A supplier of vacuum grippers sells replacement suction cups to packaging and assembly plants. Its customers' robots lift bottle caps, lids and similar parts that have a hole in the middle, some straight from an oven. Ordinary cups fail on them because air keeps coming in through the hole.

The supplier needs a vacuum suction cup that grips these parts reliably, one cup per part. Parts arrive at uneven heights and sometimes lie at a slant. Light caps must not be crushed, and a held part should hang centred, ready to be placed. The cup must be able to draw air and blow the part off at any degree of compression. Operators change it by hand, without tools, on the fitting that their robots already have.

| Need | Target or limit |
|---|---|
| Yearly volume | 20,000 |
| Part's top | smooth and flat, at least 34 mm across, central hole of 8 to 8.5 mm |
| Payload, face level | 1 kg (10 N working load) |
| Holding force at 65% vacuum | at least 20 N |
| Force to press the cup on | at most 5 N |
| Height error taken up | 8 mm |
| Slant of the part | 8 degrees, any direction |
| Centring of the held part | within 1 mm |
| Diameter, also when compressed | at most 45 mm (spacing of pick points) |
| Free length from the fitting's shoulder | at most 33 mm |
| Mass | at most 10 g |
| Temperature | -20 to 150 °C |
| Fitting's shoulder | flat, 16 mm across |
| Fitting's stem | 8.5 to 9 mm in diameter, 4.5 mm long |
| Fitting's head, beyond the stem | 10 to 11.5 mm in diameter, ending at most 10 mm from the shoulder |
| Air passage in the fitting | 4 mm |

## Design

**What the hole does to a vacuum**

An 8.5 mm hole has an area of 57 mm². The fitting's 4 mm passage has 12.6 mm². An open cup over the hole would let in air through an opening 4.5 times as large as the one that draws it out, so the hole has to be shut.

One way is to grip beside the hole. The ring left on a 34 mm top is (34 - 8.5) / 2 = 12.75 mm wide, which takes a 12 mm cup. At 65 kPa that cup pulls 113 mm² × 0.065 = 7.3 N in theory. Reaching 20 N takes at least three of them, and there is one fitting.

Another way is a second, ring-shaped lip around the hole. It could seal on a clean face, but it does nothing to centre the part.

I choose a closed disc with a rubber dome in the middle. The dome plugs the hole and centres the part, the disc's rim seals on the top, and the vacuum works in the ring between them.

**How large the face must be**

A 30 mm disc leaves 2 mm of flat top all round for misplacement on the smallest part. The lip's inner edge is at 29.4 mm. With an 8.5 mm hole the working area is π/4 × (29.4² - 8.5²) = 622 mm², which gives 40 N at 65 kPa. That is twice the required holding force and four times the working load. The margin is there for leaks, peeling and quick moves.

The face is a shallow spherical dish, 2 mm deep on the axis. A flat face would touch the part all over, and the vacuum would reach only where air could creep. The dish leaves the rim as the only outer contact, ending in a flat 0.3 mm wide.

**The dome must land before the lip**

If the lip lands first, the hole still leaks. A plain spherical dome, 9 mm across at its foot and with its tip 2 mm beyond the lip, would be only about 7.5 mm across in the lip's plane. It would hang free in an 8 mm hole.

So the dome stands on an upright foot 9 mm across and carries a crown 2.5 mm high, with a 1.5 mm blend at the flank. It is then 8.8 mm across in the lip's plane. It meets the edge of an 8 mm hole 0.6 mm before the lip lands, and that of an 8.5 mm hole 0.3 mm before. The rubber takes up that difference.

Air in the hole pushes back on the dome with 57 mm² × 0.065 = 3.7 N. The disc therefore has to be stiff: it is 5 mm thick at the rim and 3.5 mm at the port circle, between the air grooves. A moulded-in steel plate, 26 mm across and 1 mm thick, would weigh 4.2 g and replace 0.6 g of rubber. That would take the cup over 10 g.

**One fold for height and slant**

Two cones meet at a fold 35 mm across, between the neck and the disc. A second fold with the same cones, starting from the 22.4 mm waist behind the disc, would add 11.2 mm. The cup would then be 40 mm long against a limit of 33 mm.

The cones stand at 35 degrees on the neck side and 45 degrees on the disc side. As the bellows closes, the flatter neck cone turns inside out. Even if that cone lay flat without shortening, the fold would stay under 40 mm in diameter.

The wall is 1.5 mm. I estimate a peak pressing force of 3.7 N at about 5 mm of stroke, still to be tested. Bending stiffness rises with the cube of the wall, so 2 mm would multiply the force by about 2.4 and exceed 5 N.

Four rounded pips stand inside the neck's cone. The disc's back meets them after 10.7 mm, while the end of the longest fitting is 12 mm away, so the first stop is soft. With 1 mm allowed for the lip to land, 8 mm of height error means up to 9 mm of stroke. At 8 degrees of slant, the disc at the pips' radius has then moved 9 + 7.5 × sin 8° = 10 mm, which still clears them by 0.7 mm. But the 1 mm is for a level part: at 8 degrees the lip's low side lies 14.7 × sin 8° = 2 mm deeper than its centre, 1 mm beyond the free cup's reach. The stroke that lands it has to be worked out; if that is over 1.7 mm, the pips must be made lower.

The neck cone is thinnest in section at its root, where it has about 71 mm². With the cone at its free angle, a 20 N pull gives 20 / sin 35° / 71 = 0.5 MPa along it, which is low for a high-tear silicone. That leaves out the bending as the cone turns over at each pick; the strain at the root has still to be worked out.

**Keeping the air way open**

Eight 2 mm ports on a 15 mm circle join the dish to the bellows. Together they have 25 mm², twice the fitting's passage. They reach out to 17 mm across, so the disc's back must be flat over more than that inside the bellows. It is flat to 17.5 mm, where the blend into the cone begins.

Full vacuum squashes the pips and draws the disc down onto the neck and fitting, which would cover the ports. Eight grooves in the disc's back, 1.5 mm wide and 1 mm deep, run from the ports to a 7 mm recess over the fitting's passage. Their 12 mm² about equals the passage, so suction and blow-off both keep a path. No hose or cable is attached to the cup itself.

**Holding on to the fitting**

The neck is 16 mm across, like the shoulder. Its 8 mm bore stretches 6 to 12.5% over the stem and seals there without a separate ring. The bore is 4.5 mm long, as is the stem. Behind it a 12 mm pocket takes the head. An 11.5 mm head stretches the bore by 44% as it passes, so the head is wetted first; the push by hand is to be tested.

**Silicone, and how to get the core out**

Nitrile wears better but hardens in long service well below 150 °C. A high-tear silicone of 50 Shore A, with 500% elongation and a range of -40 to 200 °C, covers the brief. Neck, bellows, disc and dome are one piece, so there are no joints to leak.

At 20,000 a year, about 80 each working day, I choose compression moulding in one steel mould with two cores. That leaves 6 minutes a cup in an eight-hour shift, a cycle still to be tested. The mould parts at the fold, the disc's back and the lip, so no parting line crosses the dish or the bore. Two splits that leave sideways form the undercut behind the disc.

The chamber is 30 mm across and opens through an 8 mm bore. A solid core would stretch the bore by 275% for every cup. The core is therefore a central plug with eight segments round it: the plug leaves first, then the segments one by one. The plug's 12 mm head stretches the bore by 50%, and the bore's inner edge has a 0.2 mm round for it to slide over. The pins that form the ports land on the core, so the grooves end in 2.4 mm pads that give each pin 0.2 mm all round.

**From press to robot**

The cup is moulded, freed from the core, trimmed and post-cured. The ports are blown through, and the neck and fold are checked for tears. The operator wets the fitting's head and pushes the neck on until it meets the shoulder. The pick height is set so that the lowest part still gives the stroke that lands the lip, 1 mm if all parts lie level, and the highest 8 mm more. A worn cup is pulled off and replaced whole.

**Check against the brief**

| Target | Verdict |
|---|---|
| 20,000 a year | moulding cycle to be tested; hand time for the core not costed |
| 34 mm top | met: 30 mm lip |
| Holes of 8 to 8.5 mm | dome lands first by 0.3 to 0.6 mm; disc's bending to be worked out, seal to be tested |
| 1 kg payload, 20 N hold | 40 N in theory; to be tested |
| Pressing force, 5 N | estimated 3.7 N; to be tested, also on light caps under vacuum, which loads them with up to 40 N: if one is crushed, the vacuum must be lowered |
| 8 mm height error, 8 degrees slant | the pips clear both at once only if a slanted lip lands within 1.7 mm of stroke, not yet worked out; tilt and sealing to be tested |
| Centring within 1 mm | to be tested |
| 45 mm diameter | met: 35 mm free, under 40 mm compressed |
| 33 mm length | met: 29 mm |
| 10 g | met: at most 8.5 g |
| -20 to 150 °C | met by the grade |
| Air at any compression | grooves provided; flow to be tested |
| Fitting | sizes fit, except that a sharp-edged 11.5 mm head presses about 0.2 mm into the pocket's rounded corner; grip to be tested |
| Change by hand | to be tested |

Weak spots:

- **Dome seal.** It is weakest on an 8.5 mm hole near 10 mm of stroke, where the neck cone has turned over and pushes less. I estimate only 0.6 N of contact there. Air in the hole pushes back with 3.7 N, so the disc's stiffness has to hold the other 3.1 N, and no sum shows that it does. Its bending under vacuum must be calculated before release; if the dome lifts, the disc must be thicker.
- **Small heads.** A 10 mm head on a 9 mm stem leaves a 0.5 mm step. A 0.5 mm round on the bore's edge would take up all of it; the 0.2 mm round leaves 0.3 mm of flat behind the head. If the collar slips off, a part of up to 1 kg falls, perhaps hot from the oven, so before release this pairing must hold 20 N in a pull test. The core's plug drags harder over so small a round, and the edge has to be checked for tears.
- **Lift.** Full vacuum raises the part by up to about 12 mm, which the robot's placing height must allow for.
- **Core.** Nine core pieces are taken out and rebuilt by hand for each cup. One core is prepared while the other is in the press.

design.py (build123d, millimetres) builds the pieces and their assembly, and ends with product, the parts list, where each made piece names the folder of its shop programs. Its other words: bodies: what moves as one, the first standing still; order: each copy with the way it comes from, and how far; show: about six seconds of the product at work; stands: false if it is held, hung or bolted down; mounted: what a wall, door or bench holds; part_of: the larger machine; limbs: a latch, tab or flap that bends as part of its piece; carries: the load of its use; yearly: how many are made in a year; spec: the ratings, loads, sizes and flows of such a product; tools: tool points with their payload.

FILE: design.py
"""Plugging suction cup one silicone moulding that lifts caps and other parts with a hole in the middle.

The dome plugs the hole, the rim of the dished face seals on the part, and the vacuum reaches the dish
through the bore, the bellows and a ring of ports. Z runs along the bore from the neck's end to the dome.
"""
from math import asin, cos, radians, sin, sqrt, tan

from build123d import *


HEIGHT = 29            # neck's end to the dome's tip

# Neck: snaps over the host's push-in fitting (stem 8.5 to 9, head 10 to 11.5, at most 10 long)
NECK_D = 16
NECK_EDGE_R = 0.5
NECK_ROOT_R = 0.5
BORE_D = 8
BORE_L = 4.5           # the collar that grips the fitting's stem
BORE_EDGE_R = 0.2      # the collar's inner edge: the mould's plug slides out over it, yet 0.3 of flat is left behind a head with a 0.5 step
POCKET_D = 12          # room for the fitting's head behind the collar

# Bellows: two cones that meet at the fold
FOLD_D = 35
FOLD_Z = 15.5
FOLD_R = 0.5
NECK_CONE = 35         # degrees from the fold's plane
DISC_CONE = 45
WALL = 1.5
WAIST_R = 0.5          # blend of the cone into the disc's back
INNER_R = 0.8          # blends inside the bellows
PIPS = 4               # a soft stop for the disc's back, met after 11 mm of stroke
PIP_R = 1.2

# Disc
DISC_D = 30
DISC_T = 5             # at the rim
RIM_Z = 27
LIP_W = 0.3            # the flat in which the sealing lip ends
DISH = 2               # depth of the spherical face, on the axis
DOME_D = 9
CROWN_H = 2.5          # on an upright foot: 8.8 across in the lip's plane, so it plugs before the lip lands
DOME_FLANK_R = 1.5     # blend from the foot into the spherical crown
DOME_ROOT_R = 0.5
PORTS = 8
PORT_D = 2
PORT_CIRCLE_D = 15

# Air grooves in the disc's back: they join the ports to the bore when vacuum has drawn the disc onto the neck
GROOVE_W = 1.5
GROOVE_H = 1
GROOVE_R = 0.5
HUB_D = 7              # the recess where they meet, over the fitting's passage
PAD_D = 2.4            # their outer ends, wider than the ports so that the mould's pins land on steel

# Give of the bellows
STROKE = 12.5          # under full vacuum: the cones lie on each other and the pips are squashed
TILT = 10              # degrees each way
SWING = 1

BACK_Z = RIM_Z - DISC_T
DISH_R = ((DISC_D / 2 - LIP_W) ** 2 + DISH ** 2) / (2 * DISH)
DOME_FOOT_Z = RIM_Z - DISH + DISH_R - sqrt(DISH_R ** 2 - (DOME_D / 2) ** 2)
FLANK_X = DOME_D / 2 - DOME_FLANK_R                   # the flank's centre, off the axis
CROWN_RISE = CROWN_H - DOME_FLANK_R
DOME_CROWN_R = DOME_FLANK_R + (FLANK_X ** 2 + CROWN_RISE ** 2) / (2 * CROWN_RISE)


def bellows_corners(depth, neck_d):
    """Root, fold and waist (r, z) of the two cones, depth under the skin; the root lies on neck_d."""
    a, b = radians(NECK_CONE), radians(DISC_CONE)
    reach = (FOLD_R - depth) / sin(a + b)
    r = FOLD_D / 2 - FOLD_R + reach * (cos(a) + cos(b))
    z = FOLD_Z + reach * (sin(a) - sin(b))
    return (neck_d / 2, z - (r - neck_d / 2) * tan(a)), (r, z), (r - (BACK_Z - z) / tan(b), BACK_Z)


def corners(sketch, *points):
    """The sketch's vertices nearest to these points."""
    return [sketch.vertices().sort_by_distance(point)[0] for point in points]


def skin_section():
    """Half section of the outside: neck, cones, disc, sealing lip, dish and dome."""
    root, fold, waist = bellows_corners(0, NECK_D)
    neck_end, back, rim = (NECK_D / 2, 0), (DISC_D / 2, BACK_Z), (DISC_D / 2, RIM_Z)
    lip, dome_foot = (DISC_D / 2 - LIP_W, RIM_Z), (DOME_D / 2, DOME_FOOT_Z)
    flank, tip = (DOME_D / 2, HEIGHT - CROWN_H), (0, HEIGHT)
    lean = asin(FLANK_X / (DOME_CROWN_R - DOME_FLANK_R))
    shoulder = (DOME_CROWN_R * sin(lean), HEIGHT - DOME_CROWN_R * (1 - cos(lean)))
    with BuildSketch() as skin:
        with BuildLine():
            Polyline(tip, (0, 0), neck_end, root, fold, waist, back, rim, lip)
            RadiusArc(lip, dome_foot, DISH_R)
            Line(dome_foot, flank)
            RadiusArc(flank, shoulder, -DOME_FLANK_R)
            RadiusArc(shoulder, tip, -DOME_CROWN_R)
        make_face()
        fillet(corners(skin, neck_end), NECK_EDGE_R)
        fillet(corners(skin, root), NECK_ROOT_R)
        fillet(corners(skin, fold), FOLD_R)
        fillet(corners(skin, waist), WAIST_R)
        fillet(corners(skin, dome_foot), DOME_ROOT_R)
    return Plane.XZ * skin.sketch


def chamber_section():
    """Half section of the air way: the bore, and behind it the pocket and the room in the bellows."""
    root, fold, waist = bellows_corners(WALL, POCKET_D)
    step, pocket = (BORE_D / 2, BORE_L), (POCKET_D / 2, BORE_L)
    with BuildSketch() as chamber:
        with BuildLine():
            Polyline((0, 0), (BORE_D / 2, 0), step, pocket, root, fold, waist, (0, BACK_Z), close=True)
        make_face()
        fillet(corners(chamber, step), BORE_EDGE_R)
        fillet(corners(chamber, pocket, root, fold, waist), INNER_R)
    return Plane.XZ * chamber.sketch


def groove_outline():
    """The hub and a groove to each port, on the disc's back."""
    with BuildSketch() as grooves:
        Circle(HUB_D / 2)
        with PolarLocations(PORT_CIRCLE_D / 4, PORTS):
            Rectangle(PORT_CIRCLE_D / 2, GROOVE_W)
        fillet([v for v in grooves.vertices() if Vector(v).length < HUB_D / 2 + GROOVE_R], GROOVE_R)
        with PolarLocations(PORT_CIRCLE_D / 2, PORTS):
            Circle(PAD_D / 2)
    return Plane.XY.offset(BACK_Z) * grooves.sketch


def make_suction_cup():
    with BuildPart() as cup:
        revolve(skin_section(), Axis.Z)
        revolve(chamber_section(), Axis.Z, mode=Mode.SUBTRACT)
        # Ports from the dish into the bellows
        with BuildSketch(Plane.XY.offset(RIM_Z)):
            with PolarLocations(PORT_CIRCLE_D / 2, PORTS):
                Circle(PORT_D / 2)
        extrude(amount=-DISC_T, mode=Mode.SUBTRACT)
        extrude(groove_outline(), GROOVE_H, mode=Mode.SUBTRACT)
        # Pips inside the neck's cone, each facing the land between two grooves
        pip_r, pip_z = bellows_corners(WALL, PORT_CIRCLE_D)[0]
        with Locations((0, 0, pip_z)), PolarLocations(pip_r, PIPS, start_angle=180 / PORTS):
            Sphere(PIP_R)
    return cup.part


# Where disc and neck bend against the bellows
WAIST_Z = BACK_Z - WAIST_R / 2
ROOT_Z = bellows_corners(0, NECK_D)[0][1] - NECK_ROOT_R
SWING_R = round(STROKE / radians(SWING))
HALF = FOLD_D / 2
CUP, DISC_TILT, NECK_STROKE = "Suction cup-1", "Suction cup-tilt", "Suction cup-stroke"

if __name__ == "__main__":
    suction_cup = make_suction_cup()
    assembly = Compound(children=[
        Location((0, 0, 0)) * suction_cup,  # Suction cup-1
    ])

product = {
    "name": "Plugging suction cup",
    "yearly": 20000,
    "part_of": "robot's vacuum gripper",
    # The grade is a high-tear silicone of 50 Shore A and 500% elongation, for -40 to 200 C
    "pieces": {"Suction cup": {"folder": "suction_cup", "material": "silicone", "finish": "#f06c3c rubber"}},
    "bodies": {"cup": [CUP]},
    # Nothing is driven: the host presses the cup on, the vacuum draws it together, and the rubber springs back.
    "limbs": [
        {"name": DISC_TILT, "of": CUP, "box": [[-HALF, -HALF, WAIST_Z], [HALF, HALF, HEIGHT + 1]],
         "at": [0, 0, WAIST_Z], "axis": [0, 1, 0], "range": [-TILT, TILT]},
        {"name": NECK_STROKE, "of": CUP, "box": [[-HALF, -HALF, -1], [HALF, HALF, ROOT_Z]],
         "at": [-SWING_R, 0, ROOT_Z], "axis": [0, -1, 0], "range": [0, SWING]},
    ],
    "tools": [{"on": CUP, "at": [0, 0, RIM_Z], "payload_kg": 1}],
    # At 65% vacuum it holds 20 N or more on a smooth part with a hole of 8 to 8.5; half is the working load.
    "carries": [{"on": [CUP], "newtons": 10, "way": [0, 0, 1]}],
    # The host's fitting holds the neck.
    "stands": False,
    "mounted": [CUP],
    "order": [{"put": [CUP]}],
    "show": [
        {"move": {DISC_TILT: TILT}, "seconds": 0.8},                          # the rim meets a slanted cap
        {"move": {DISC_TILT: -TILT}, "seconds": 1.2},                         # or one slanted the other way
        {"move": {DISC_TILT: 0, NECK_STROKE: 0.25 * SWING}, "seconds": 1.2},  # pressed on with 3 N, dome and lip seated
        {"move": {NECK_STROKE: 0.55 * SWING}, "seconds": 0.8},
        {"move": {NECK_STROKE: 0.55 * SWING}, "seconds": 1.2},                # carried
        {"move": {NECK_STROKE: 0}, "seconds": 0.8},                           # blown off
    ],
    "spec": {
        "size": [FOLD_D, FOLD_D, HEIGHT],
        "grams": 8.5,
        "flows": [{"of": "air", "bar": -0.65, "in": [PORT_CIRCLE_D / 2, 0, DOME_FOOT_Z - 0.5], "out": [0, 0, 1], "bore": PORT_D}],
    },
}
